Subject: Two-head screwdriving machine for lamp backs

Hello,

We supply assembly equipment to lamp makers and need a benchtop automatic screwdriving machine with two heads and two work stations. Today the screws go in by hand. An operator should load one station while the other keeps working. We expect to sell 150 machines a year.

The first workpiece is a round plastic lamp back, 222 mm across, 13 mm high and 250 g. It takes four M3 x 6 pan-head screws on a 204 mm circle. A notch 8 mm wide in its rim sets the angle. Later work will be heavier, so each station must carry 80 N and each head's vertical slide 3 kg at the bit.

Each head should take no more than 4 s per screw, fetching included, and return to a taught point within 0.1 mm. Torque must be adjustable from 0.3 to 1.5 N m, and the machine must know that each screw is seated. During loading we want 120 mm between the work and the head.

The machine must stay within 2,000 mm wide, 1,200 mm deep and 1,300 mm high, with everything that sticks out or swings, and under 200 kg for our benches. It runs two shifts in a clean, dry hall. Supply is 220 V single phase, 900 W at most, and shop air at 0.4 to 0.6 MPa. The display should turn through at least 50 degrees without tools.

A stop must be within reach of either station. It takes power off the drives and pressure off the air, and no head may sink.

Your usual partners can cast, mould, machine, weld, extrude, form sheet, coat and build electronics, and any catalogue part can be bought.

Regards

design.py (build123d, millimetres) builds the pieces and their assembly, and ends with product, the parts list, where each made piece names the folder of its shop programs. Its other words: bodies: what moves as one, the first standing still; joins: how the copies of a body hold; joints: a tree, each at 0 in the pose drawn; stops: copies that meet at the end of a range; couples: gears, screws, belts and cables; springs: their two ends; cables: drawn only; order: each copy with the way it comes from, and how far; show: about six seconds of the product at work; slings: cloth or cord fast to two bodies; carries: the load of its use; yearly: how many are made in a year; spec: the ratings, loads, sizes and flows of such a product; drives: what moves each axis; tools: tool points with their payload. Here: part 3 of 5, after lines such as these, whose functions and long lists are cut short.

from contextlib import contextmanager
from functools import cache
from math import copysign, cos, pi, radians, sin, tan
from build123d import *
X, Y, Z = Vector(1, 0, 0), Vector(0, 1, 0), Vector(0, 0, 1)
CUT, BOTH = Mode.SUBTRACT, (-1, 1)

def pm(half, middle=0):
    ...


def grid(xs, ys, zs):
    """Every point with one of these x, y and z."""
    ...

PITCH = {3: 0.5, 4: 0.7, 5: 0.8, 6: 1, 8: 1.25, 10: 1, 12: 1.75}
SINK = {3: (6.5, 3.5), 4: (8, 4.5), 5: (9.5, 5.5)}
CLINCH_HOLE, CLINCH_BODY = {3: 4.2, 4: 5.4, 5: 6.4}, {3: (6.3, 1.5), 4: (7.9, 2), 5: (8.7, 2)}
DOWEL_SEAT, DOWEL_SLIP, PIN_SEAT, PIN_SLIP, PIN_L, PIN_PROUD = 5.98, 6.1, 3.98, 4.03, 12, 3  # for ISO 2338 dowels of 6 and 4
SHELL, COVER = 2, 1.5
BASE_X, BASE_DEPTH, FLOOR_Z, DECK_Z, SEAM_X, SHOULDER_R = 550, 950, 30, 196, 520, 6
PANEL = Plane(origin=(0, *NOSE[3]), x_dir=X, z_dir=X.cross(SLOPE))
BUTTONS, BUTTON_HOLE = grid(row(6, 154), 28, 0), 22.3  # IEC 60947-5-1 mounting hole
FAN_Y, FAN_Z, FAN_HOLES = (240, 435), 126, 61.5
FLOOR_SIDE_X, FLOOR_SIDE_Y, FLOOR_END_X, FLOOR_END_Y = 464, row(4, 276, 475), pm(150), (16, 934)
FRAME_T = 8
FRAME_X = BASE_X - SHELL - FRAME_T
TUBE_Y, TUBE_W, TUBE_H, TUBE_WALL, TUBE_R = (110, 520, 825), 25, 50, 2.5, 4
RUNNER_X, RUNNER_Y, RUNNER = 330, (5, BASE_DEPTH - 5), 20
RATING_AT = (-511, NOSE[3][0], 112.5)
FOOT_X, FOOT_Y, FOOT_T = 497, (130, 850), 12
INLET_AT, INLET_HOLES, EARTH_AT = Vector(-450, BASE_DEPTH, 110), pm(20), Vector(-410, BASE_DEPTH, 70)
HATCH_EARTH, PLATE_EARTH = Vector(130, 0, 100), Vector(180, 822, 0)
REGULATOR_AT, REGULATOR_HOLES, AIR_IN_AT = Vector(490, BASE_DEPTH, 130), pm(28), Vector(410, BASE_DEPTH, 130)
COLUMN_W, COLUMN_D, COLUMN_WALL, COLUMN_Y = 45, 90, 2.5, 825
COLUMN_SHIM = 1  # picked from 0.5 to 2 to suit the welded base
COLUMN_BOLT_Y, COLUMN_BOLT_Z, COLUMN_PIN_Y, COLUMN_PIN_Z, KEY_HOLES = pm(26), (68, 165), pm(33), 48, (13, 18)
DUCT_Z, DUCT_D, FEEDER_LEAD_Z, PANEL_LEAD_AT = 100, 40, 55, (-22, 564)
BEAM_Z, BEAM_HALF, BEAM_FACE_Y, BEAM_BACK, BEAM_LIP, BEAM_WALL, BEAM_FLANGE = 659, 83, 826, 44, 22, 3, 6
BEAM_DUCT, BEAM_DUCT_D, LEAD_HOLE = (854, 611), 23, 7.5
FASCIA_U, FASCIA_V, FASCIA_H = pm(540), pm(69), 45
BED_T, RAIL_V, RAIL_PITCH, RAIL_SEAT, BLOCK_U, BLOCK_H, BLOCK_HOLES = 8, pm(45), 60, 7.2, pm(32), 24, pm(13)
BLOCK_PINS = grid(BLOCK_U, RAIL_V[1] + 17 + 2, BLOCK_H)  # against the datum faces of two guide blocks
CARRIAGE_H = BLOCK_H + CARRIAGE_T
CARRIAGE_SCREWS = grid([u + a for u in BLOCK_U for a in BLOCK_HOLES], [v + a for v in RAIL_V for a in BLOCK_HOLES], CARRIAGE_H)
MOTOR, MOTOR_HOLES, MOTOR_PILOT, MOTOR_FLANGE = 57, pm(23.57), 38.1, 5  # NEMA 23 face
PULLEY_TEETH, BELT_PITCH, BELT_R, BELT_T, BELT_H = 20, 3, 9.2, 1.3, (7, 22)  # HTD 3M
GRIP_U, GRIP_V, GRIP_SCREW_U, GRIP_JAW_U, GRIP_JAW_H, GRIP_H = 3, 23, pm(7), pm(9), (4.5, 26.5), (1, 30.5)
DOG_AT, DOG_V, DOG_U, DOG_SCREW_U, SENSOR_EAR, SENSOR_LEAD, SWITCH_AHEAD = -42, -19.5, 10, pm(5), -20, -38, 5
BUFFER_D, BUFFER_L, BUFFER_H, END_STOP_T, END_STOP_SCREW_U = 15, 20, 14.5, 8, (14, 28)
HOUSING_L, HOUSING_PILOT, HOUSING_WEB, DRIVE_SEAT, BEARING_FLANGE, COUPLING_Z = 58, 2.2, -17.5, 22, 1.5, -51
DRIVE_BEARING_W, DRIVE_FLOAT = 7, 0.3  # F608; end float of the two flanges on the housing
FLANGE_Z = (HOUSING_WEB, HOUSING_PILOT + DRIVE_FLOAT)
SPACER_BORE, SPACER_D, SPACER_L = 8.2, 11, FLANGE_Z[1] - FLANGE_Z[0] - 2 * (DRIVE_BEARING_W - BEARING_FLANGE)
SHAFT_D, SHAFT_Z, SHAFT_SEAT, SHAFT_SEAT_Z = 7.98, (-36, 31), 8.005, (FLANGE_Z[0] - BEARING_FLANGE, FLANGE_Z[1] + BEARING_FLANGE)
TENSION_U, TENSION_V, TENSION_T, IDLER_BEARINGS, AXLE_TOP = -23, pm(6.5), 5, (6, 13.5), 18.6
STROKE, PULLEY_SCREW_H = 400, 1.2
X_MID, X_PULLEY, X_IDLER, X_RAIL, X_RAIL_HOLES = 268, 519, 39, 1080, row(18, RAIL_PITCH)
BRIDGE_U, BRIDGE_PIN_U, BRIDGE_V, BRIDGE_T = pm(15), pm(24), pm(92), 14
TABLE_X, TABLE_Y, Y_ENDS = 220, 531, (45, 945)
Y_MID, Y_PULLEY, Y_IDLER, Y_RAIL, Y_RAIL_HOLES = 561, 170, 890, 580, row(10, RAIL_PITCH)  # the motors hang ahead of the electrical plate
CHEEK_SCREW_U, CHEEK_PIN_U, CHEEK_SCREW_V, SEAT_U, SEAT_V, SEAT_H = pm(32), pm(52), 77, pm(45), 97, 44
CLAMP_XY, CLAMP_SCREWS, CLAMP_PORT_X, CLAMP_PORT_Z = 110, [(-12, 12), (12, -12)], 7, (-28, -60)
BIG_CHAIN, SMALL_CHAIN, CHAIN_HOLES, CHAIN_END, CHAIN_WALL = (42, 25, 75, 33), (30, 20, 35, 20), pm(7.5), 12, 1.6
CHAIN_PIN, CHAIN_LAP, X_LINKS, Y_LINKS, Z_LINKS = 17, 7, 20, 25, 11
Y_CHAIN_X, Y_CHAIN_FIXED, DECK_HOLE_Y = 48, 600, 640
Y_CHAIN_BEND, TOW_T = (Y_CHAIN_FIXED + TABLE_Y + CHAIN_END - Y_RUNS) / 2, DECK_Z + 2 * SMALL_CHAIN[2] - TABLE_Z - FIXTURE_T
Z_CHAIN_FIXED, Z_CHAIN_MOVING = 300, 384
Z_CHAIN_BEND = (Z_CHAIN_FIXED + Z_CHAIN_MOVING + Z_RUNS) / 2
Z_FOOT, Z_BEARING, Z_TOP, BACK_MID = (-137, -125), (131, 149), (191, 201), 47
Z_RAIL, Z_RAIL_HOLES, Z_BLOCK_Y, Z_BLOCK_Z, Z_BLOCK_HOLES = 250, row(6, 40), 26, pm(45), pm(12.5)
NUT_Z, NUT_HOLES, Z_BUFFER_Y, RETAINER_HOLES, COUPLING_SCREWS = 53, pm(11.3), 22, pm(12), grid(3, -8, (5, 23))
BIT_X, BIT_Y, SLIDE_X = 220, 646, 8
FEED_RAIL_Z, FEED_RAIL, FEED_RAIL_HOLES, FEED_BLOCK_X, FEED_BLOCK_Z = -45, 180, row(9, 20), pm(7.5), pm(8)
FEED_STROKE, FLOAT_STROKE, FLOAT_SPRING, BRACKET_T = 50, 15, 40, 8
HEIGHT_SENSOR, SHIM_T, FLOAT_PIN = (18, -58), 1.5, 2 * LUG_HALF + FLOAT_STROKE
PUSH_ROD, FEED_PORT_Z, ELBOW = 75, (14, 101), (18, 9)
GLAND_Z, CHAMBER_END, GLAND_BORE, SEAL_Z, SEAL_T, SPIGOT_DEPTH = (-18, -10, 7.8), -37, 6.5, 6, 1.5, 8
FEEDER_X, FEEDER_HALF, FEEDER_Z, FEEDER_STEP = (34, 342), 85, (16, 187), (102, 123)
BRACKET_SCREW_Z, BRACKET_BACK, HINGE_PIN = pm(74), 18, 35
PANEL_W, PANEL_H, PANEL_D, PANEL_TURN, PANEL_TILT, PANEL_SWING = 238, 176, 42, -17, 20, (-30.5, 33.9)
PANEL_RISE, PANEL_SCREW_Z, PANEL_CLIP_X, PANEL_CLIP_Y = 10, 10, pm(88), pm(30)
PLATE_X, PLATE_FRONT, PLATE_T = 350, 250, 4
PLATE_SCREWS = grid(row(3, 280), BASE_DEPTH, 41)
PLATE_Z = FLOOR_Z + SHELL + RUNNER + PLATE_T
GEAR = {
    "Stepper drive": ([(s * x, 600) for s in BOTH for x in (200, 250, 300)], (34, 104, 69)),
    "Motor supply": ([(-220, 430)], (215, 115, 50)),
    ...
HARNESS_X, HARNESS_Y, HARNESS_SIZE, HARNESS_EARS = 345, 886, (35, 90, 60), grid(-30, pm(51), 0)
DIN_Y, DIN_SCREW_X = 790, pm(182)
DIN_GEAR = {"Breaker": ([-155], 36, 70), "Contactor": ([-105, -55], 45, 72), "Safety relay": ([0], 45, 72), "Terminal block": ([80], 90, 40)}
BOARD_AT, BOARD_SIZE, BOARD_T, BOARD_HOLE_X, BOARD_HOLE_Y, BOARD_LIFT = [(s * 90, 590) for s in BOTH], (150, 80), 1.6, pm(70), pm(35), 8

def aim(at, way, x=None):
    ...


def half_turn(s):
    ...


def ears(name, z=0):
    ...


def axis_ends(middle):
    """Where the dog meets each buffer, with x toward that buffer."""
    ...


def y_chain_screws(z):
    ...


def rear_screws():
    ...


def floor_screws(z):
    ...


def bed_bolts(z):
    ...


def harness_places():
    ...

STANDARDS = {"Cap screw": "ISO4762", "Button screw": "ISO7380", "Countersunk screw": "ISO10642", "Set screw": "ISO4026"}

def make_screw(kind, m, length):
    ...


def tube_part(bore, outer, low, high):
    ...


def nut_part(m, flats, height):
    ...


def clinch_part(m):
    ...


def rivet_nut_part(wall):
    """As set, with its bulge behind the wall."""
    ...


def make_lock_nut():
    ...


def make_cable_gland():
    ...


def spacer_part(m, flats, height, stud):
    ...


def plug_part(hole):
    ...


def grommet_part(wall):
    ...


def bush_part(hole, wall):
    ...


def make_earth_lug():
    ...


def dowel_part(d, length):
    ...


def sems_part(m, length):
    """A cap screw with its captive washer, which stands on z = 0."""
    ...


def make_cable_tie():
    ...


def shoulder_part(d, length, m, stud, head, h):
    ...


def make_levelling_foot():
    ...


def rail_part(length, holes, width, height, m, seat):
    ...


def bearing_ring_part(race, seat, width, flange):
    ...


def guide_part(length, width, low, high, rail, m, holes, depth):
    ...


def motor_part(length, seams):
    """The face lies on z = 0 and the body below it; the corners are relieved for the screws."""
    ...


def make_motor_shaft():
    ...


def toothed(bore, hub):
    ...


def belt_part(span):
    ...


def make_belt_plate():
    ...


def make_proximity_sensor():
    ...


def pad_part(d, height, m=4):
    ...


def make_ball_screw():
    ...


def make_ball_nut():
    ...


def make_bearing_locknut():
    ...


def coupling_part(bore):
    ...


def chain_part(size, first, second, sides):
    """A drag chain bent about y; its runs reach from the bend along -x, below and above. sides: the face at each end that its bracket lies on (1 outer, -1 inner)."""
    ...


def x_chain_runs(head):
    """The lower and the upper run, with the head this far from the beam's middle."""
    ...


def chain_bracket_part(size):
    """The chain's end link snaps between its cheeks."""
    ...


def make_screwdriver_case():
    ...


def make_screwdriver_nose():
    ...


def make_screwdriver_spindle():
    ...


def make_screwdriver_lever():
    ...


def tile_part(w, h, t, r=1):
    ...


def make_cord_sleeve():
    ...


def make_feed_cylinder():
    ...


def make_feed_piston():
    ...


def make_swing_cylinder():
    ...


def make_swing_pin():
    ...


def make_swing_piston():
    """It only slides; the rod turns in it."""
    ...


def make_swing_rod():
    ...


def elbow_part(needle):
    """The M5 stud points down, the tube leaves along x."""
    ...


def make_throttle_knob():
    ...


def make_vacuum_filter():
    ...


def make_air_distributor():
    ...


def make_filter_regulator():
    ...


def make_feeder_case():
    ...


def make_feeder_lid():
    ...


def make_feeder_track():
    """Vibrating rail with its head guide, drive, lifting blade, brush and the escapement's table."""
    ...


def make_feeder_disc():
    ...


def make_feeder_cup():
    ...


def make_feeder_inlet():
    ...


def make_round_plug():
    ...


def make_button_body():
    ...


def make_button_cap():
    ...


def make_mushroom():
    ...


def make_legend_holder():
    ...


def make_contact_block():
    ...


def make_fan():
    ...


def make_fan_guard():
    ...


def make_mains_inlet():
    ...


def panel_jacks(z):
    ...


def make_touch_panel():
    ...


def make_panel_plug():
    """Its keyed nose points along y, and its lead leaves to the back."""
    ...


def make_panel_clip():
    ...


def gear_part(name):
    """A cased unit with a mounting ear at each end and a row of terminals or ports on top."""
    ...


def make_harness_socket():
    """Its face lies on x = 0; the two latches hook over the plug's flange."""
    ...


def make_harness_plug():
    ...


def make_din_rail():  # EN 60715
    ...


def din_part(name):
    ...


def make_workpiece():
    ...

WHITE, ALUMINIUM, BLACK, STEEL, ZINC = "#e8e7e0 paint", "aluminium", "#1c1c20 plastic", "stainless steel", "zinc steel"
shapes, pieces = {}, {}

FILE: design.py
def made(material, finish, *names):
    for name in names:
        folder = name.lower().replace(" ", "_")
        shapes[name], pieces[name] = globals()["make_" + folder], {"folder": folder, "material": material, "finish": finish}


def bought(name, sold_as, shape, finish=None, grams=None, *threads, **more):
    facts = {"bought": sold_as, "finish": finish, "grams": grams, "threads": sum(threads, []), **more}
    shapes[name], pieces[name] = shape, {key: value for key, value in facts.items() if value}


def threads(male, d, points, way, length, pitch=None):
    return [{"male": male, "d": d, "pitch": pitch or PITCH[d], "from": Vector(p), "to": Vector(p) + way * length} for p in points]


@cache
def piece(name):
    return shapes[name]()


made("steel DC01", WHITE, "Deck", "Left side", "Right side", "Rear panel", "Hatch", "Column cap", "Beam cover", "Z cover", "Left hood", "Right hood",
     "Chain mast", "Chain shelf", "Outrigger", "Panel housing", "Panel back")
made("mild steel S235", WHITE, "Frame side", "Cross tube", "Runner", "Plate hook", "Bed pad", "Foot plate", "Left column", "Right column", "Y cover")
made("mild steel S235", ZINC, "Dog", "Tensioner", "Bearing retainer", "Z flag")
made("galvanised steel DX51D", ZINC, "Column shim")
made("aluminium 5052-H32", ALUMINIUM, "Floor", "Electrical plate", "Sensor shim")
made("aluminium 6063-T6", WHITE, "Beam", "Y bed")
made("aluminium 6061-T6", WHITE, "Y end plate", "Chain post")
made("aluminium 6061-T6", ALUMINIUM, "X carriage", "Bridge", "Drive housing", "End stop", "Belt block", "Saddle", "Cheek", "Fixture base", "Fixture wall", "Work stop", "Clamp arm", "Clamp cap",
     "Tow plate", "Z back plate", "Z foot plate", "Z bearing block", "Z motor plate", "Z carriage", "Nut bracket", "Slide plate", "Driver plate", "Driver saddle", "Driver cap",
     "Feed lug", "Cylinder bracket", "Nozzle bracket", "Riser sole", "Riser wall", "Riser top", "Arm bracket", "Arm bar", "Knuckle")
made("phenolic laminate", "#d9500f plastic", "Fixture plate")
made("acetal (POM)", "#f0f0f4 plastic", "Nest")
made("stainless steel 303", STEEL, "Push rod", "Suction sleeve")
made("alloy steel 42CrMo4", "blackened steel", "Idler axle", "Drive shaft")
made("free-cutting steel 11SMnPb30", "blackened steel", "Bearing spacer")
made("PTFE", "#f0f0f4 plastic", "Bit seal")
made("brass C360", "brass", "Nozzle gland", "Nozzle chamber")
made("spring steel", ZINC, "Sleeve spring", "Float spring")
made("FR4", "green plastic", "Interface board")

MALE, FEMALE, ORIGIN = True, False, [(0, 0, 0)]
pieces["Nozzle gland"]["threads"] = threads(MALE, 12, [Z * GLAND_Z[0]], Z, 6, 1)
pieces["Nozzle chamber"]["threads"] = threads(FEMALE, 12, [Z * GLAND_Z[1]], -Z, 10, 1)
STEPPER = "NEMA 23 closed-loop stepper motor 2 N m 48 V 4 A with 1000-line encoder"
Z_STEPPER = "NEMA 23 closed-loop stepper motor 1.2 N m 48 V 4 A with 1000-line encoder and 1.5 N m power-off brake"
SCREWDRIVER = "brushless electric screwdriver 30 V 55 W, motor with planetary gear and shut-off clutch, 0.2 to 2 N m, 1000 rpm"
FEEDER = "box screw feeder 220 V 15 W with gear motor and escapement disc"
FEED_CYLINDER = "pneumatic cylinder, 16 mm bore, 50 mm stroke"
SWING_CYLINDER = "pneumatic swing clamp cylinder, 20 mm bore, 10 mm swing stroke and 10 mm straight stroke, with reed switch"
THROTTLE = "one-way flow control valve, elbow M5 for 4 mm tube"
TOUCH_PANEL = "7 inch touch screen display 24 V 7 W"
BUTTON_KINDS = ("Start", "Stop", "Reset", "Pause", "Stop", "Start")

bought("Washer", "heavy washer DIN 7349, 4.3 x 12 x 1.6", lambda: tube_part(4.3, 12, 0, 1.6), ZINC, 1.2)
bought("Wave washer", "DIN137 M8", lambda: tube_part(8.4, 16, 0, 0.5))
bought("Knuckle washer", "ISO7089 M6", lambda: tube_part(6.4, 12, 0, 1.6))
bought("Foot nut", "ISO4032 M12", lambda: nut_part(12, 18, 10.8))
bought("Lock nut", "ISO10511 M4", make_lock_nut)
bought("Cylinder nut", "mounting nut M10 x 1, 14 across flats", lambda: nut_part(10, 14, 4), ZINC, 3, threads(FEMALE, 10, ORIGIN, Z, 4))
for size in CLINCH_HOLE:
    bought(f"Clinch nut M{size}", f"CLINCH M{size}", lambda size=size: clinch_part(size))
bought("Tube rivet nut", f"blind rivet nut M5, small countersunk head, set in {TUBE_WALL} mm", lambda: rivet_nut_part(TUBE_WALL), ZINC, 1.8, threads(FEMALE, 5, [Z * -5], -Z, 6), set=True)
bought("Cable gland", "cable gland M20 x 1.5 for 10 to 14 mm", make_cable_gland, BLACK, 9, threads(MALE, 20, ORIGIN, -Z, 8, 1.5))
bought("Gland nut", "gland locknut M20 x 1.5", lambda: nut_part(20, 26, 5), BLACK, 2, threads(FEMALE, 20, ORIGIN, Z, 5, 1.5))
bought("Earth stud", "ISO7380 M4x8", lambda: make_screw("Button screw", 4, 8))
bought("Earth lock washer", "serrated lock washer DIN 6798 for M4", lambda: tube_part(4.3, 8, 0, 1), ZINC, 0.25)
bought("Earth lug", "twin crimp ring lug for M4, 1.5 mm2", make_earth_lug, ZINC, 2.5)
bought("Earth nut", "ISO4032 M4", lambda: nut_part(4, 7, 3.2))
for use, size in (("Lead", (LEAD_HOLE, BED_T)), ("Beam duct", (BEAM_DUCT_D, COLUMN_WALL)), ("Base duct", (DUCT_D, FRAME_T + SHELL + COLUMN_SHIM + COLUMN_WALL))):
    bought(f"{use} bush", f"rubber cable bush for a {size[0]} mm hole", lambda size=size: bush_part(*size), "black rubber", material="rubber")
for name, size in (("Dowel", (6, 16)), ("Small dowel", (4, PIN_L)), ("Bed dowel", (4, 10)), ("Bridge dowel", (4, 30))):
    bought(name, "ISO2338 {}x{}".format(*size), lambda size=size: dowel_part(*size))
for name, size, grams in (("Beam screw", 6, 7), ("Column screw", 8, 14)):
    bought(name, f"socket head screw M{size} x 16 with captive washer, ISO 10644", lambda size=size: sems_part(size, 16), ZINC, grams, threads(MALE, size, ORIGIN, -Z, 14.4))
bought("Cable tie", "cable tie 3.6 x 100", make_cable_tie, BLACK, material="PA6", flexible=True)
bought("Rating plate", "self-adhesive rating plate 37 x 27", lambda: tile_part(37, 27, 0.5), "white plastic", material="PVC")
bought("Shoulder screw", "shoulder screw ISO 7379 6 x 55, M5, with thread lock", lambda: shoulder_part(6, FLOAT_PIN, 5, 9.5, 10, 4.5), STEEL, 16, threads(MALE, 5, [Z * -FLOAT_PIN], -Z, 9.5))
bought("Hinge screw", "shoulder screw ISO 7379 8 x 35, M6, with thread lock", lambda: shoulder_part(8, HINGE_PIN, 6, 11, 13, 5.5), STEEL, 21, threads(MALE, 6, [Z * -HINGE_PIN], -Z, 11))
bought("Levelling foot", "levelling foot M12, 44 mm pad", make_levelling_foot, "blackened steel", 110, threads(MALE, 12, [(0, 0, 17)], Z, 38))
bought("Cover spacer", "hexagon spacer M4 x 45", lambda: spacer_part(4, 7, FASCIA_H, 5), ZINC, 14, threads(MALE, 4, ORIGIN, -Z, 5), threads(FEMALE, 4, [(0, 0, FASCIA_H)], -Z, 8))
bought("Board spacer", "hexagon spacer M3 x 8", lambda: spacer_part(3, 5.5, BOARD_LIFT, 5), "brass", 2, threads(MALE, 3, ORIGIN, -Z, 5), threads(FEMALE, 3, [(0, 0, BOARD_LIFT)], -Z, 6))
for name, size in zip(("Small plug", "Large plug"), KEY_HOLES):
    bought(name, f"hole plug {size} mm", lambda size=size: plug_part(size), "#e8e7e0 plastic", material="LDPE")
for use, wall in (("Shell", SHELL), ("Column", COLUMN_WALL)):
    bought(f"{use} grommet", f"rubber grommet for a 20 mm hole in {wall} mm", lambda wall=wall: grommet_part(wall), "black rubber", 2, material="rubber")
for size, bore, split, outer, width, flange, kind in ((686, 6, 8.2, 13, 5, 0, ""), (626, 6, 10.2, 19, 6, 0, ""), (708, 8, 12.5, 22, 7, 0, "angular contact"), ("F608", 8, 12.5, 22, DRIVE_BEARING_W, 25, "flanged sealed")):
    for which, other, grams in (("inner", bore, 4), ("outer", outer, 8)):
        sold, *facts = (f"{kind} ball bearing {size}, {bore} x {outer} x {width}", STEEL, grams) if kind else (f"BEARING {size}",)
        bought(f"Bearing {size} {which} ring", sold, lambda a=(split, other, width, flange): bearing_ring_part(*a), *facts)
bought("Shim ring", "steel shim ring 8 x 12 x 1", lambda: tube_part(8.1, 12, 0, 1), STEEL, 0.5)
bought("X rail", f"profile rail EGR15U, {X_RAIL} long", lambda: rail_part(X_RAIL, X_RAIL_HOLES, 15, 12.5, 4, RAIL_SEAT), STEEL, 1350)
bought("Y rail", "profile rail EGR15U, 580 long", lambda: rail_part(Y_RAIL, Y_RAIL_HOLES, 15, 12.5, 4, RAIL_SEAT), STEEL, 725)
bought("Guide block", "profile rail block EGH15CA", lambda: guide_part(57, 34, 4.5, BLOCK_H, (15, 12.5), 4, (BLOCK_HOLES, BLOCK_HOLES), 6), STEEL, 150,
       threads(FEMALE, 4, grid(BLOCK_HOLES, BLOCK_HOLES, BLOCK_H), -Z, 6))
bought("Z rail", "profile rail MGN15, 250 long", lambda: rail_part(Z_RAIL, Z_RAIL_HOLES, 15, 10, 3, 5.5), STEEL, 265)
bought("Z guide block", "profile rail block MGN15H", lambda: guide_part(58.8, 32, 4, 16, (15, 10), 3, (Z_BLOCK_HOLES, Z_BLOCK_HOLES), 4), STEEL, 92,
       threads(FEMALE, 3, grid(Z_BLOCK_HOLES, Z_BLOCK_HOLES, 16), -Z, 4))
bought("Feed rail", "profile rail MGN9, 180 long", lambda: rail_part(FEED_RAIL, FEED_RAIL_HOLES, 9, 6.5, 3, 3), STEEL, 68)
bought("Feed guide block", "profile rail block MGN9H", lambda: guide_part(40, 20, 2, 10, (9, 6.5), 3, (FEED_BLOCK_Z, FEED_BLOCK_X), 3), STEEL, 26,
       threads(FEMALE, 3, grid(FEED_BLOCK_Z, FEED_BLOCK_X, 10), -Z, 3))
bought("Stepper motor", STEPPER, lambda: motor_part(98, (-14, -66, -77)), "black paint", 1170)
bought("Motor shaft", STEPPER, make_motor_shaft, STEEL, 32)
bought("Z stepper motor", Z_STEPPER, lambda: motor_part(138, (-14, -56, -102)), "black paint", 1340)
bought("Z motor shaft", Z_STEPPER, make_motor_shaft, STEEL, 32)
bought("Drive pulley", "timing pulley HTD 3M, 20 teeth, 15 wide, bore 8", lambda: toothed(8, 8.5), ALUMINIUM, 15, *(threads(FEMALE, 4, [way * 4 + Z * PULLEY_SCREW_H], way, 5) for way in (X, Y)))
bought("Idler pulley", "idler pulley HTD 3M, 20 teeth, 15 wide", lambda: toothed(12.99, 0), ALUMINIUM, 7)
bought("X belt", "toothed belt HTD 3M, 3 mm pitch, 15 wide, 1020 long", lambda: belt_part(X_PULLEY - X_IDLER), "black rubber", 38, material="rubber")
bought("Y belt", "toothed belt HTD 3M, 3 mm pitch, 15 wide, 1500 long", lambda: belt_part(Y_IDLER - Y_PULLEY), "black rubber", 56, material="rubber")
bought("Belt clamp plate", "toothed clamp plate HTD 3M", make_belt_plate, ALUMINIUM, 7)
bought("Buffer", "polyurethane buffer 15 x 20, 80 Shore A, with M5 stud", lambda: pad_part(BUFFER_D, BUFFER_L, 5), "#c9962b plastic", 7, threads(MALE, 5, ORIGIN, -Z, 7.5), material="TPU")
bought("Glide pad", "polyamide glide pad 9 x 1.5 with M4 stud", lambda: pad_part(9, 1.5), "#f0f0f4 plastic", 0.3, threads(MALE, 4, ORIGIN, -Z, 6))
bought("Z buffer", "polyurethane buffer 8 x 3 with M4 stud", lambda: pad_part(8, 3), "#c9962b plastic", 1, threads(MALE, 4, ORIGIN, -Z, 6))
bought("Clamp pad", "thrust pad 9 x 4 with M4 stud", lambda: pad_part(9, 4), "#f0f0f4 plastic", 1, threads(MALE, 4, ORIGIN, -Z, 6))
bought("Home sensor", "inductive home switch 8 x 8, 24 V NPN", make_proximity_sensor, BLACK, 8)
bought("Limit sensor", "inductive limit switch 8 x 8, 24 V NPN, normally closed", make_proximity_sensor, BLACK, 8)
bought("Height sensor", "inductive proximity sensor 8 x 8, 24 V NPN", make_proximity_sensor, BLACK, 8)
bought("Ball screw", "ball screw 12 x 20 lead with nut", make_ball_screw, STEEL, 235)
bought("Ball nut", "ball screw 12 x 20 lead with nut", make_ball_nut, STEEL, 150)
bought("Bearing locknut", "bearing locknut M8 x 1", make_bearing_locknut, "blackened steel", 6, threads(FEMALE, 8, ORIGIN, Z, 9, 1))
pieces["Ball screw"]["threads"] = threads(MALE, 8, [(0, 0, Z_BEARING[1] - 2)], Z, 13, 1)
for name, size in (("Coupling", 6), ("Drive coupling", 8)):
    bought(name, f"clamping disc coupling 25 x 28, bores {size} and 8", lambda size=size: coupling_part(size), ALUMINIUM, 28, threads(FEMALE, 3, [p - X * 3.5 for p in COUPLING_SCREWS], -X, 7.5))
for name, head in (("Left X chain", BIT_X - SLIDE_X), ("Right X chain", BIT_X + SLIDE_X)):
    bought(name, f"drag chain 21 x 38, R75, {X_LINKS} links, {name[:-6]}", lambda head=head: chain_part(BIG_CHAIN, *x_chain_runs(head), (1, -1)), BLACK, material="PA6", flexible=True)

bought("Z chain", f"drag chain 21 x 38, R75, {Z_LINKS} links", lambda: chain_part(BIG_CHAIN, Z_CHAIN_BEND - Z_CHAIN_MOVING, Z_CHAIN_BEND - Z_CHAIN_FIXED, (-1, -1)), BLACK, material="PA6", flexible=True)
bought("Y chain", f"drag chain 16 x 26, R35, {Y_LINKS} links", lambda: chain_part(SMALL_CHAIN, Y_CHAIN_FIXED - Y_CHAIN_BEND, TABLE_Y + CHAIN_END - Y_CHAIN_BEND, (1, -1)), BLACK, material="PA6", flexible=True)
bought("Large chain bracket", "end bracket for a 21 x 38 drag chain", lambda: chain_bracket_part(BIG_CHAIN), BLACK, material="PA6")
bought("Small chain bracket", "end bracket for a 16 x 26 drag chain", lambda: chain_bracket_part(SMALL_CHAIN), BLACK, material="PA6")
bought("Screwdriver case", SCREWDRIVER, make_screwdriver_case, "#ffab12 plastic", 420)
bought("Screwdriver nose", SCREWDRIVER, make_screwdriver_nose, BLACK, 70)
bought("Screwdriver spindle", SCREWDRIVER, make_screwdriver_spindle, STEEL, 45)
bought("Screwdriver lever", SCREWDRIVER, make_screwdriver_lever, BLACK, 4)
bought("Screwdriver switch", SCREWDRIVER, lambda: tile_part(16, 10, 3), "#d01818 plastic", 1)
bought("Screwdriver plate", SCREWDRIVER, lambda: tile_part(19, 32, 0.5), ALUMINIUM, 1)
bought("Cord sleeve", SCREWDRIVER, make_cord_sleeve, "black rubber", 8)
bought("Feed cylinder", FEED_CYLINDER, make_feed_cylinder, ALUMINIUM, 70, threads(MALE, 10, ORIGIN, -Z, BRACKET_T), threads(FEMALE, 5, grid(9.5, 0, FEED_PORT_Z), -X, 5))
bought("Feed piston rod", FEED_CYLINDER, make_feed_piston, STEEL, 22, threads(MALE, 5, [(0, 0, -28)], -Z, 9))
bought("Swing cylinder", SWING_CYLINDER, make_swing_cylinder, ALUMINIUM, 190, threads(FEMALE, 4, [(*p, 0) for p in CLAMP_SCREWS], -Z, 10), threads(FEMALE, 5, grid(CLAMP_PORT_X, -17, CLAMP_PORT_Z), Y, 5))
bought("Swing guide pin", SWING_CYLINDER, make_swing_pin, STEEL, 0.5)
bought("Swing piston", SWING_CYLINDER, make_swing_piston, ALUMINIUM, 8)
bought("Swing piston rod", SWING_CYLINDER, make_swing_rod, "blackened steel", 72)
bought("Speed controller", THROTTLE, lambda: elbow_part(True), BLACK, 5, threads(MALE, 5, ORIGIN, -Z, 3.5), threads(FEMALE, 3, [Z * 15], -Z, 5))
bought("Speed controller needle", THROTTLE, make_throttle_knob, "brass", 2, threads(MALE, 3, [Z * 15], -Z, 5))
bought("Vacuum elbow", "push-in elbow M5 for 6 mm tube", lambda: elbow_part(False), BLACK, 5, threads(MALE, 5, ORIGIN, -Z, 3.5))
bought("Vacuum filter", "in-line vacuum filter for 6 mm tube", make_vacuum_filter, BLACK, 9)
bought("Air distributor", "two-circuit air distributor, ten 4 mm ports", make_air_distributor, BLACK, 45)
bought("Filter regulator", "air filter regulator G1/4 with gauge, 0.4 to 0.6 MPa", make_filter_regulator, "dark grey paint", 260)
bought("Feeder case", FEEDER, make_feeder_case, WHITE, 3400)
bought("Feeder lid", FEEDER, make_feeder_lid, "#e9e2c2 plastic", 120)
bought("Feeder track", FEEDER, make_feeder_track, STEEL, 1400)
bought("Feeder disc", FEEDER, make_feeder_disc, STEEL, 42)
bought("Feeder foot", FEEDER, lambda: tube_part(0, 22, 8, FEEDER_Z[0]), "black rubber", 4)
bought("Feeder foot nut", FEEDER, make_feeder_cup, "brass", 17, threads(FEMALE, 5, ORIGIN, Z, 7.5))
bought("Feeder mains plug", FEEDER, make_feeder_inlet, BLACK, 25)
bought("Feeder switch", FEEDER, lambda: tile_part(20, 16, 6), "#a01414 plastic", 3)
bought("Feeder connector", FEEDER, make_round_plug, "chrome", 18)
for kind, colour in (("Start", "#12a034"), ("Stop", "#e02030"), ("Reset", "#f0b000"), ("Pause", "#f4f4f0")):
    sold = "emergency stop mushroom button 22 mm" if kind == "Stop" else f"push button 22 mm, {kind.lower()}"
    bought(f"{kind} button body", sold, make_button_body, "#f0b000 plastic" if kind == "Stop" else "chrome", 22, threads(MALE, 22, ORIGIN, -Z, 22, 1))
    bought(f"{kind} button cap", sold, make_mushroom if kind == "Stop" else make_button_cap, colour + " plastic", 12 if kind == "Stop" else 2)
bought("Legend holder", "legend holder 22 mm with label", make_legend_holder, BLACK, 2)
bought("Legend label", "legend holder 22 mm with label", lambda: tile_part(28, 15, 0.5), "white plastic", 0.3)
bought("Contact block", "two-pole contact block 24 V with ring nut M22", make_contact_block, BLACK, 28, threads(FEMALE, 22, ORIGIN, -Z, 22, 1))
bought("Fan", "fan 70 x 15, 24 V 2 W", make_fan, BLACK, 45)
bought("Fan guard", "wire finger guard 70 mm", make_fan_guard, "chrome", 12)
bought("Mains inlet", "IEC C14 mains inlet 250 V 10 A with switch and fuse T6.3 A", make_mains_inlet, BLACK, 35)
bought("Touch panel", TOUCH_PANEL, make_touch_panel, "#2c2f40 plastic", 480, threads(FEMALE, 3, grid(PANEL_CLIP_X, PANEL_CLIP_Y, -28), Z, 6), threads(FEMALE, 3, panel_jacks(-PANEL_D), Y, 6))
bought("Touch panel screen", TOUCH_PANEL, lambda: tile_part(154, 86, 0.6), "#e6edf5 plastic", 40)
bought("Panel data plug", "angled D-sub 9 plug", make_panel_plug, "grey plastic", 20)
bought("Panel supply plug", "angled supply plug 24 V with screw flange", make_panel_plug, BLACK, 12)
bought("Panel clip", "mounting clip for a touch panel", make_panel_clip, ZINC, 10)
for name, sold, finish, grams in (
        ("Stepper drive", "closed-loop stepper driver 48 V 6 A", "black paint", 280), ("Motor supply", "power supply 220 V to 48 V 8.3 A 400 W", ALUMINIUM, 1100),
        ("Logic supply", "power supply 220 V to 24 V 6.5 A 150 W", ALUMINIUM, 480), ("Motion controller", "six-axis motion controller 24 V 8 W", "dark grey paint", 600),
        ("Screwdriver supply", "screwdriver power supply 220 V to 30 V 2 A with signal port", BLACK, 350), ("Mains filter", "mains filter 250 V 6 A", ZINC, 160),
        ("Valve manifold", "manifold of four double-solenoid 5/2 valves and four normally closed 3/2 solenoid valves 24 V 1 W", ALUMINIUM, 850),
        ("Dump valve", "3/2 soft-start and exhaust solenoid valve G1/4 with pressure switch 24 V 2 W", ALUMINIUM, 260), ("Vacuum ejector", "vacuum ejector with vacuum switch 24 V", "grey plastic", 90)):
    bought(name, sold, lambda name=name: gear_part(name), finish, grams)
bought("Harness socket", "modular connector socket with latches, for power 250 V 10 A, signal and air, earth leading", make_harness_socket, "grey plastic", 150)
bought("Harness plug", "modular connector plug with hood, for power 250 V 10 A, signal and air, earth leading", make_harness_plug, "grey plastic", 130)
bought("Mounting rail", "DIN top-hat mounting rail 35 x 7.5, 380 long", make_din_rail, ZINC, 125)
for name, sold, finish, grams in (
        ("Breaker", "two-pole circuit breaker 230 V C10", "white plastic", 210), ("Contactor", "contactor 9 A with mirror contact, coil 24 V", "grey plastic", 320),
        ("Safety relay", "two-channel safety relay 24 V", "yellow plastic", 200), ("Terminal block", "terminal blocks 2.5 mm2, ten ways", "grey plastic", 120)):
    bought(name, sold, lambda name=name: din_part(name), finish, grams)
bought("Workpiece", "round lamp back, the customer's part", make_workpiece, "#f6f6fa plastic", 250, material="ABS", prop=True)


# Assembly: where each copy stands, what it moves with, and when it goes in

places, bodies, order = {}, {"frame": []}, []
joins, joints, stops, couples, drives, springs, slings, tools, flows, cables = ([] for _ in range(10))
open_groups = [order]


class Station:
    """A frame of reference on one body."""

    def __init__(self, body, frame=Location()):
        self.body, self.frame = body, frame

    def on(self, body=None, at=Location()):
        return Station(body or self.body, self.frame * at)

    def point(self, *p):
        return (self.frame * Pos(Vector(*p))).position

    def way(self, v):
        return self.point(v) - self.frame.position

    def path(self, *points, r=0):
        """Corners of a cable's way; r is the radius of bends that are wider than the cable's least."""
        return [(self.body, self.point(p), r) for p in points]

    def copy(self, name, at=Location()):
        places.setdefault(name, []).append(self.frame * (at if isinstance(at, Location) else Pos(Vector(at))))
        bodies.setdefault(self.body, []).append(f"{name}-{len(places[name])}")
        return bodies[self.body][-1]

    def step(self, copies, *moves, **how):
        """moves: the way in, from the place outward."""
        if len(moves) == 1:
            how.update({"from": self.way(moves[0]).normalized(), "travel": round(moves[0].length, 1)})
        elif moves:
            how["path"] = [self.way(move) for move in moves]
        open_groups[-1].append({"put": copies, **how})
        return copies

    def put(self, name, at, *moves, **how):
        return self.step([self.copy(name, at)], *moves, **how)[0]

    def screws(self, kind, m, length, points, way, *further, locked=False):
        name = f"{kind} screw M{m}x{length}" + " with thread lock" * locked
        bought(name, f"{STANDARDS[kind + ' screw']} M{m}x{length}", lambda: make_screw(kind + " screw", m, length))
        return self.step([self.copy(name, aim(p, way)) for p in points], way * (length + 2), *further)

    @contextmanager
    def group(self, name, *moves):
        open_groups.append([])
        yield
        steps = open_groups.pop()
        open_groups[-1].append({"group": name, "steps": steps})
        self.step(["@" + name], *moves)

    def nuts(self, sheet, name, points, way):
        """Clinch nuts or rivet nuts, set in a sheet or tube."""
        fitted = self.step([self.copy(name, aim(p, way)) for p in points], way * 14)
        joins.extend([nut, sheet, "crimp" if "rivet" in name else "press"] for nut in fitted)

    def dowels(self, seat, name, points, way):
        """Dowels pressed into a piece; they stand on these points and come from the side that they point to."""
        joins.extend([pin, seat, "press"] for pin in self.step([self.copy(name, aim(p, way)) for p in points], way * 20))

    def put_with_nuts(self, name, at, rows, *moves):
        """A piece that has its nuts set on the bench; rows: kind, places and the side they come from."""
        bench = self.on(at=at)
        with self.group(f"{coming(name)} with nuts".lower(), *moves):
            sheet = bench.put(name, HERE)
            for nuts in rows:
                bench.nuts(sheet, *nuts)
        return sheet

    def joint(self, name, kind, moves, axis, at=(0, 0, 0), **more):
        joints.append({"name": name, "type": kind, "on": self.body, "moves": moves.body, "at": self.point(at), "axis": self.way(axis), **more})


HERE = Location()


def drive(joint, by, rated, peak, speed, **more):
    drives.append({"joint": joint, "by": by, "rated": rated, "peak": peak, "speed": speed, **more})


def fit_bearing(size, shaft, housing, z, move):
    """Gives the inner and the outer ring."""
    return shaft.step([shaft.copy(f"Bearing {size} inner ring", Z * z), housing.copy(f"Bearing {size} outer ring", Z * z)], move)


def fit_earth(point, wall, *further):
    """A stud through bare metal, with toothed washer, lug and nut."""
    point.put("Earth stud", aim(Z * -wall, -Z), Z * -20)
    for name, z in (("Earth lock washer", 0), ("Earth lug", 1), ("Earth nut", 2)):
        point.put(name, Z * z, Z * 20, *further)


def coming(name):
    return f"{name}-{len(places.get(name, [])) + 1}"


def fit_chain(name, size, fixed, moving, at, ends):
    """ends: for each run its body, its length, the face that is screwed down and the length of its screws."""
    chain = fixed.on(at=at)
    brackets = []
    for s, (body, run, side, length) in zip(BOTH, ends):
        end = chain.on(body.body, aim((CHAIN_END - run, 0, s * size[2]), Z * (-s * side), X))
        brackets.append(end.put("Large chain bracket" if size == BIG_CHAIN else "Small chain bracket", HERE, Z * 30))
        end.screws("Button", 4, length, grid(0, CHAIN_HOLES, CHAIN_WALL - size[1] / 2), Z, locked=True)
    links = chain.put(name, HERE, X * 30)
    joins.extend([links, bracket, "snap"] for bracket in brackets)
    slings.append([links, fixed.body, moving.body])


frame = Station("frame")
beam = frame.on(at=aim((0, BEAM_FACE_Y, BEAM_Z), -Y, X))
plate = frame.on(at=Pos(0, 0, PLATE_Z))
console = frame.on(at=Location(PANEL))
earth = frame.on(at=aim(EARTH_AT - Y * SHELL, -Y, X))
plate_earth = plate.on(at=Pos(PLATE_EARTH))
harnesses = [plate.on(at=at) for at in harness_places()]
hatch_earth = frame.on(at=aim(HATCH_EARTH + Y * BASE_DEPTH, -Y, X))


def build_base():
    cheeks = [frame.put("Frame side", X * -(FRAME_X + FRAME_T / 2))]
    tubes = [frame.put_with_nuts("Cross tube", Pos(0, y, DECK_Z - SHELL - TUBE_H / 2), [("Tube rivet nut", bed_bolts(TUBE_H / 2), Z)], Z * 80) for y in TUBE_Y]
    cheeks.append(frame.put("Frame side", X * (FRAME_X + FRAME_T / 2), X * 30))
    nut, sill = "Clinch nut M4", FLOOR_Z + SHELL
    sides = [frame.put_with_nuts(name, HERE, [(nut, grid(s * FLOOR_SIDE_X, FLOOR_SIDE_Y, sill), Z)], X * (s * 120)) for s, name in zip(BOTH, ("Left side", "Right side"))]
    for s, cheek, side in zip(BOTH, cheeks, sides):
        feet = frame.step([frame.copy("Foot plate", Pos(s * FOOT_X, y, FLOOR_Z + SHELL) * half_turn(s)) for y in FOOT_Y], X * (-s * 110), Z * -40)
        joins.extend([other, cheek, "weld"] for other in (*tubes, side, *feet))  # MIG fillets
    rear = frame.put_with_nuts("Rear panel", HERE, [(nut, [p - Y * SHELL for p in rear_screws()], -Y), (nut, grid(FLOOR_END_X, FLOOR_END_Y[1], sill), Z),
                                                    ("Clinch nut M3", [INLET_AT + (x, -SHELL, 0) for x in INLET_HOLES], -Y)], Y * 50)
    deck = frame.put_with_nuts("Deck", HERE, [(nut, y_chain_screws(DECK_Z - SHELL), -Z), (nut, grid(FLOOR_END_X, FLOOR_END_Y[0], sill), Z)], Z * 3, Y * -1000)
    runners = []
    for x in pm(RUNNER_X):
        with frame.group(f"{coming('Runner')} with hook".lower(), Z * 40, Y * 1000):
            runners.append(frame.put("Runner", (x, 0, sill + RUNNER / 2)))
            joins.append([frame.put("Plate hook", (x, PLATE_FRONT, sill + RUNNER), Z * 20), runners[-1], "weld"])
    joins.extend([a, b, "weld"] for a in (deck, rear) for b in (*sides, *runners))  # TIG seams, ground flush
    joins.extend([deck, tube, "weld"] for tube in tubes)  # stitch welds
    for tube, y in zip(tubes, TUBE_Y):
        joins.extend([pad, tube, "weld"] for pad in frame.step([frame.copy("Bed pad", p) for p in grid(pm(TABLE_X), y, DECK_Z - SHELL)], Z * 20))  # TIG fillets
    for k, p in enumerate(grid(pm(FOOT_X), FOOT_Y, 0)):
        with frame.group(f"foot {k + 1}", Z * -40):
            frame.put("Levelling foot", p)
            frame.put("Foot nut", p + Z * (FLOOR_Z - 10.8), Z * 45)
    for kind, p in zip(BUTTON_KINDS, BUTTONS):
        button = console.on(at=Pos(p))
        button.step([button.copy("Legend holder"), button.copy("Legend label", (0, 24.5, 1))], Z * 20)
        button.step([button.copy(f"{kind} button body"), button.copy(f"{kind} button cap")], Z * 40)
        frame.step([button.copy("Contact block", Z * -SHELL)], PANEL.z_dir * -25, Y * 50, Z * -160)
    for y in FAN_Y:
        frame.put("Fan", aim((SHELL - BASE_X, y, FAN_Z), X, Y), X * 120, Z * -180)
        guard = frame.on(at=aim((-BASE_X, y, FAN_Z), -X, Y))
        guard.put("Fan guard", HERE, Z * 20)
        guard.screws("Button", 4, 25, grid(pm(FAN_HOLES / 2), pm(FAN_HOLES / 2), 1.6), Z)
        guard.step([guard.copy("Lock nut", aim(p, -Z)) for p in grid(pm(FAN_HOLES / 2), pm(FAN_HOLES / 2), -SHELL - 15)], Z * -100, Y * 150)
    frame.put("Mains inlet", INLET_AT, Y * 40)
    frame.screws("Button", 3, 6, [INLET_AT + (x, 2, 0) for x in INLET_HOLES], Y)
    fit_earth(earth, SHELL, X * 100, Z * -50)
    frame.put("Filter regulator", REGULATOR_AT, Y * 20)
    frame.screws("Button", 4, 8, [REGULATOR_AT + (x, 2, 0) for x in REGULATOR_HOLES], Y)
    frame.put("Shell grommet", aim(AIR_IN_AT, Y), Y * 10)
    frame.step([frame.copy("Shell grommet", p) for p in grid(pm(Y_CHAIN_X), DECK_HOLE_Y, DECK_Z)], Z * 10)
    joins.append([frame.put("Rating plate", aim(RATING_AT, -Y, X), Y * -10), deck, "glue"])
    frame.put("Floor", Z * FLOOR_Z, Z * -40)  # while the empty base still lies on its deck
    frame.screws("Button", 4, 6, floor_screws(FLOOR_Z - COVER), -Z)


def build_electrics():
    """The plate is wired on the bench and slides in last; it comes out again with three screws and two plugs undone."""
    with plate.group("electrics", Y * 760):
        plate.put("Electrical plate", HERE)
        for name, (spots, _) in GEAR.items():
            plate.step([plate.copy(name, at) for at in spots], Z * 100)
            plate.screws("Button", 4, 6, [Vector(at) + p for at in spots for p in ears(name, 2)], Z)
        rail = plate.put("Mounting rail", Y * DIN_Y, Z * 100)
        plate.screws("Button", 4, 6, grid(DIN_SCREW_X, DIN_Y, 1), Z)
        for name, (spots, _, _) in DIN_GEAR.items():
            joins.extend([plate.put(name, (x, DIN_Y, 0), Z * 100), rail, "snap"] for x in spots)
        sockets = [harness.put("Harness socket", HERE, Z * 100) for harness in harnesses]
        plate.screws("Button", 4, 6, [(at * Pos(p + Z * 2)).position for at in harness_places() for p in HARNESS_EARS], Z)
        holes = [Vector(at) + p for at in BOARD_AT for p in grid(BOARD_HOLE_X, BOARD_HOLE_Y, 0)]
        plate.step([plate.copy("Board spacer", p) for p in holes], Z * 100)
        plate.step([plate.copy("Interface board", (*at, BOARD_LIFT)) for at in BOARD_AT], Z * 100)
        plate.screws("Button", 3, 6, [p + Z * (BOARD_LIFT + BOARD_T) for p in holes], Z)
        plate_earth.put("Earth lock washer", HERE, Z * 100)
        plate_earth.put("Earth lug", Z, Z * 100)
        plate_earth.screws("Button", 4, 6, [Z * 2], Z)
    frame.screws("Button", 4, 10, [p + Y * PLATE_T for p in PLATE_SCREWS], Y)
    for s, at, socket in zip(BOTH, harness_places(), sockets):
        joins.append([plate.put("Harness plug", at, X * (s * 25), Z * 62, X * (-s * 160), Z * -42, Y * 140), socket, "snap"])


def fit_rails(bed, name, middle, holes, length):
    """Each rail is pushed against its shoulder while it is screwed down."""
    bed.step([bed.copy(name, p) for p in grid(middle, RAIL_V, 0)], Z * 50)
    bed.screws("Cap", 4, length, grid([middle + u for u in holes], RAIL_V, RAIL_SEAT), Z)


def fit_belt_drive(axis, bed, profile, middle, pulley_u, idler_u, socket_turn):
    """Motor, pulleys, end stops and switches of one belt axis."""
    seat, stand = bed.on(at=Pos(pulley_u, 0, -BED_T)), bed.on(at=Pos(idler_u, 0, 0) * half_turn(copysign(1, pulley_u - idler_u)))
    rotor, wheel = seat.on(f"{axis} pulley"), stand.on(f"{axis} idler")
    with seat.group(f"{axis} drive", Z * -90):
        housing = seat.put("Drive housing", HERE)
        upper, lower = ((rotor.on(at=face), seat.on(at=face), BEARING_FLANGE - DRIVE_BEARING_W) for face in (aim(Z * FLANGE_Z[1], Z), aim(Z * FLANGE_Z[0], -Z)))
        with rotor.group(f"{axis} shaft set", Z * -100):  # each bearing is pressed on by its inner ring while the shaft's end stands on the anvil
            shaft = rotor.put("Drive shaft", HERE)
            rings = [fit_bearing("F608", *lower, Z * -60)]
        rotor.put("Bearing spacer", Z * (sum(FLANGE_Z) - SPACER_L) / 2, Z * 60)
        rings.append(fit_bearing("F608", *upper, Z * 60))
        joins.extend([shaft, inner, "press"] for inner, _ in rings)
        rotor.put("Shim ring", Z * SHAFT_SEAT_Z[1], Z * 40)
        pulley = rotor.put("Drive pulley", Z * BED_T, Z * 40)
        for way in (X, Y):
            rotor.screws("Set", 4, 5, [way * 8.5 + Z * (BED_T + PULLEY_SCREW_H)], way, locked=True)
        coupling = rotor.put("Drive coupling", Z * COUPLING_Z, Z * -50)
        motor = seat.step([seat.copy("Stepper motor", Pos(Z * -HOUSING_L) * Rot(0, 0, socket_turn)), rotor.copy("Motor shaft", Z * -HOUSING_L)], Z * -40)
        seat.screws("Cap", 4, 12, grid(MOTOR_HOLES, MOTOR_HOLES, -HOUSING_L - MOTOR_FLANGE), -Z, locked=True)
        rotor.screws("Cap", 3, 10, [p + Z * COUPLING_Z for p in COUPLING_SCREWS], X, X * 30)
        joins.extend([coupling, end, "clamp"] for end in (shaft, motor[1]))
    seat.screws("Cap", 4, 12, grid(MOTOR_HOLES, MOTOR_HOLES, BED_T - SINK[4][1]), Z, locked=True)
    stand.put("Tensioner", HERE, Z * 50)  # drawn to 110 N a strand by a spring balance, then screwed fast on a patch that is left bare
    stand.step([stand.copy("Washer", p) for p in grid(TENSION_U, TENSION_V, TENSION_T)], Z * 50)
    stand.screws("Cap", 4, 12, grid(TENSION_U, TENSION_V, TENSION_T + 1.6), Z, locked=True)
    with stand.group(f"{axis} idler set", Z * 50):
        idler = wheel.put("Idler pulley", HERE)
        for s, z in zip(BOTH, IDLER_BEARINGS):
            joins.append([fit_bearing(686, stand, wheel, z, Z * (s * 20))[1], idler, "press"])
        stand.put("Idler axle", HERE, Z * -20)
    stand.screws("Cap", 4, 18, [Z * AXLE_TOP], Z, locked=True)
    ends = []
    for at, switch in zip(axis_ends(middle), ("Limit sensor", "Home sensor")):
        stop, sensor = bed.on(at=at * Pos(BUFFER_L, 0, 0)), bed.on(at=at * Pos(-SWITCH_AHEAD, 0, 0))
        with stop.group(f"{coming('End stop')} with buffer".lower(), Z * 50):
            stop.put("End stop", HERE)
            ends.append(stop.put("Buffer", aim(Z * BUFFER_H, -X), X * -15))
        stop.screws("Cap", 5, 16, grid(END_STOP_SCREW_U, 0, END_STOP_T), Z)
        joins.append([sensor.put("Lead bush", X * SENSOR_LEAD, Z * 50), profile, "press"])
        sensor.put(switch, HERE, Z * 50)
        sensor.screws("Button", 3, 8, [(SENSOR_EAR, 0, 2)], Z)
    seat.joint(f"{axis} pulley", "hinge", rotor, Z)
    stand.joint(f"{axis} idler", "hinge", wheel, Z)
    drive(axis, motor, 125, 200, 800)  # 1.2 N m at 800 rpm and 2 N m at rest, on a pitch radius of 9.55
    return pulley, idler, ends, stand


def fit_carriage(axis, bed, carriage, name, u, middle, fitted, *way_on):
    pulley, idler, ends, stand = fitted
    for a in sorted(BLOCK_U, key=lambda a: a * way_on[0].X):
        carriage.step([carriage.copy("Guide block", p) for p in grid(a, RAIL_V, 0)], *way_on)
    heel, jaw = (grid([GRIP_U + a for a in GRIP_JAW_U], BELT_R - 4, h) for h in GRIP_JAW_H)
    with carriage.group(f"{axis} belt clamp", Z * 60):
        grip = carriage.put("Belt block", X * GRIP_U)
        carriage.put("Belt clamp plate", X * GRIP_U, Y * -20)
        carriage.screws("Cap", 3, 12, heel, -Y, locked=True)  # set on the bench to the belt's thickness, as the plate's heel
    belt = stand.put(axis[0] + " belt", HERE, in_place="wound")  # laid round both pulleys and into the clamp while the tensioner is slack
    carriage.screws("Cap", 3, 12, jaw, -Y, locked=True)  # these squeeze the belt, and a driver reaches them over the rails
    with carriage.group(f"{axis} carriage set", Z * 60):
        top = carriage.put(name, HERE)
        carriage.dowels(top, "Small dowel", [p + Z * (PIN_L - PIN_PROUD) for p in BLOCK_PINS], -Z)
        if name == "Saddle":
            carriage.dowels(top, "Small dowel", grid(CHEEK_PIN_U, pm(CHEEK_SCREW_V), BLOCK_H + PIN_L - PIN_PROUD), -Z)
            carriage.step([carriage.copy("Glide pad", p) for p in grid(0, pm(CHEEK_SCREW_V), CARRIAGE_H)], Z * 15)  # a cover that is leant on lands on these, not on its lips
        else:
            carriage.dowels(top, "Bridge dowel", grid(BRIDGE_PIN_U, copysign(BRIDGE_V[1], carriage.way(Y).Z), BLOCK_H), Z)
        dog = carriage.put("Dog", (DOG_AT, DOG_V, 0), Z * -40)
        carriage.screws("Cap", 4, 12, grid([DOG_AT + a for a in DOG_SCREW_U], DOG_V, CARRIAGE_H - SINK[4][1]), Z)
    carriage.screws("Cap", 4, 10, [p - Z * SINK[4][1] for p in CARRIAGE_SCREWS], Z)
    carriage.screws("Cap", 4, 12, grid([GRIP_U + a for a in GRIP_SCREW_U], GRIP_V, CARRIAGE_H - SINK[4][1]), Z, locked=True)
    travel = pm(STROKE / 2, middle - u)
    bed.joint(axis, "slide", carriage, X, (u, PULLEY_TEETH * BELT_PITCH / (2 * pi), sum(BELT_H) / 2), range=travel)
    stops.extend({"joint": axis, "at": at, "between": [dog, end]} for at, end in zip(travel, ends))
    couples.append({"follows": f"{axis} pulley", "drive": axis, "ratio": -360 / (PULLEY_TEETH * BELT_PITCH), "between": [pulley, grip], "belt": belt})
    couples.append({"follows": f"{axis} idler", "drive": f"{axis} pulley", "between": [idler, pulley], "belt": belt})
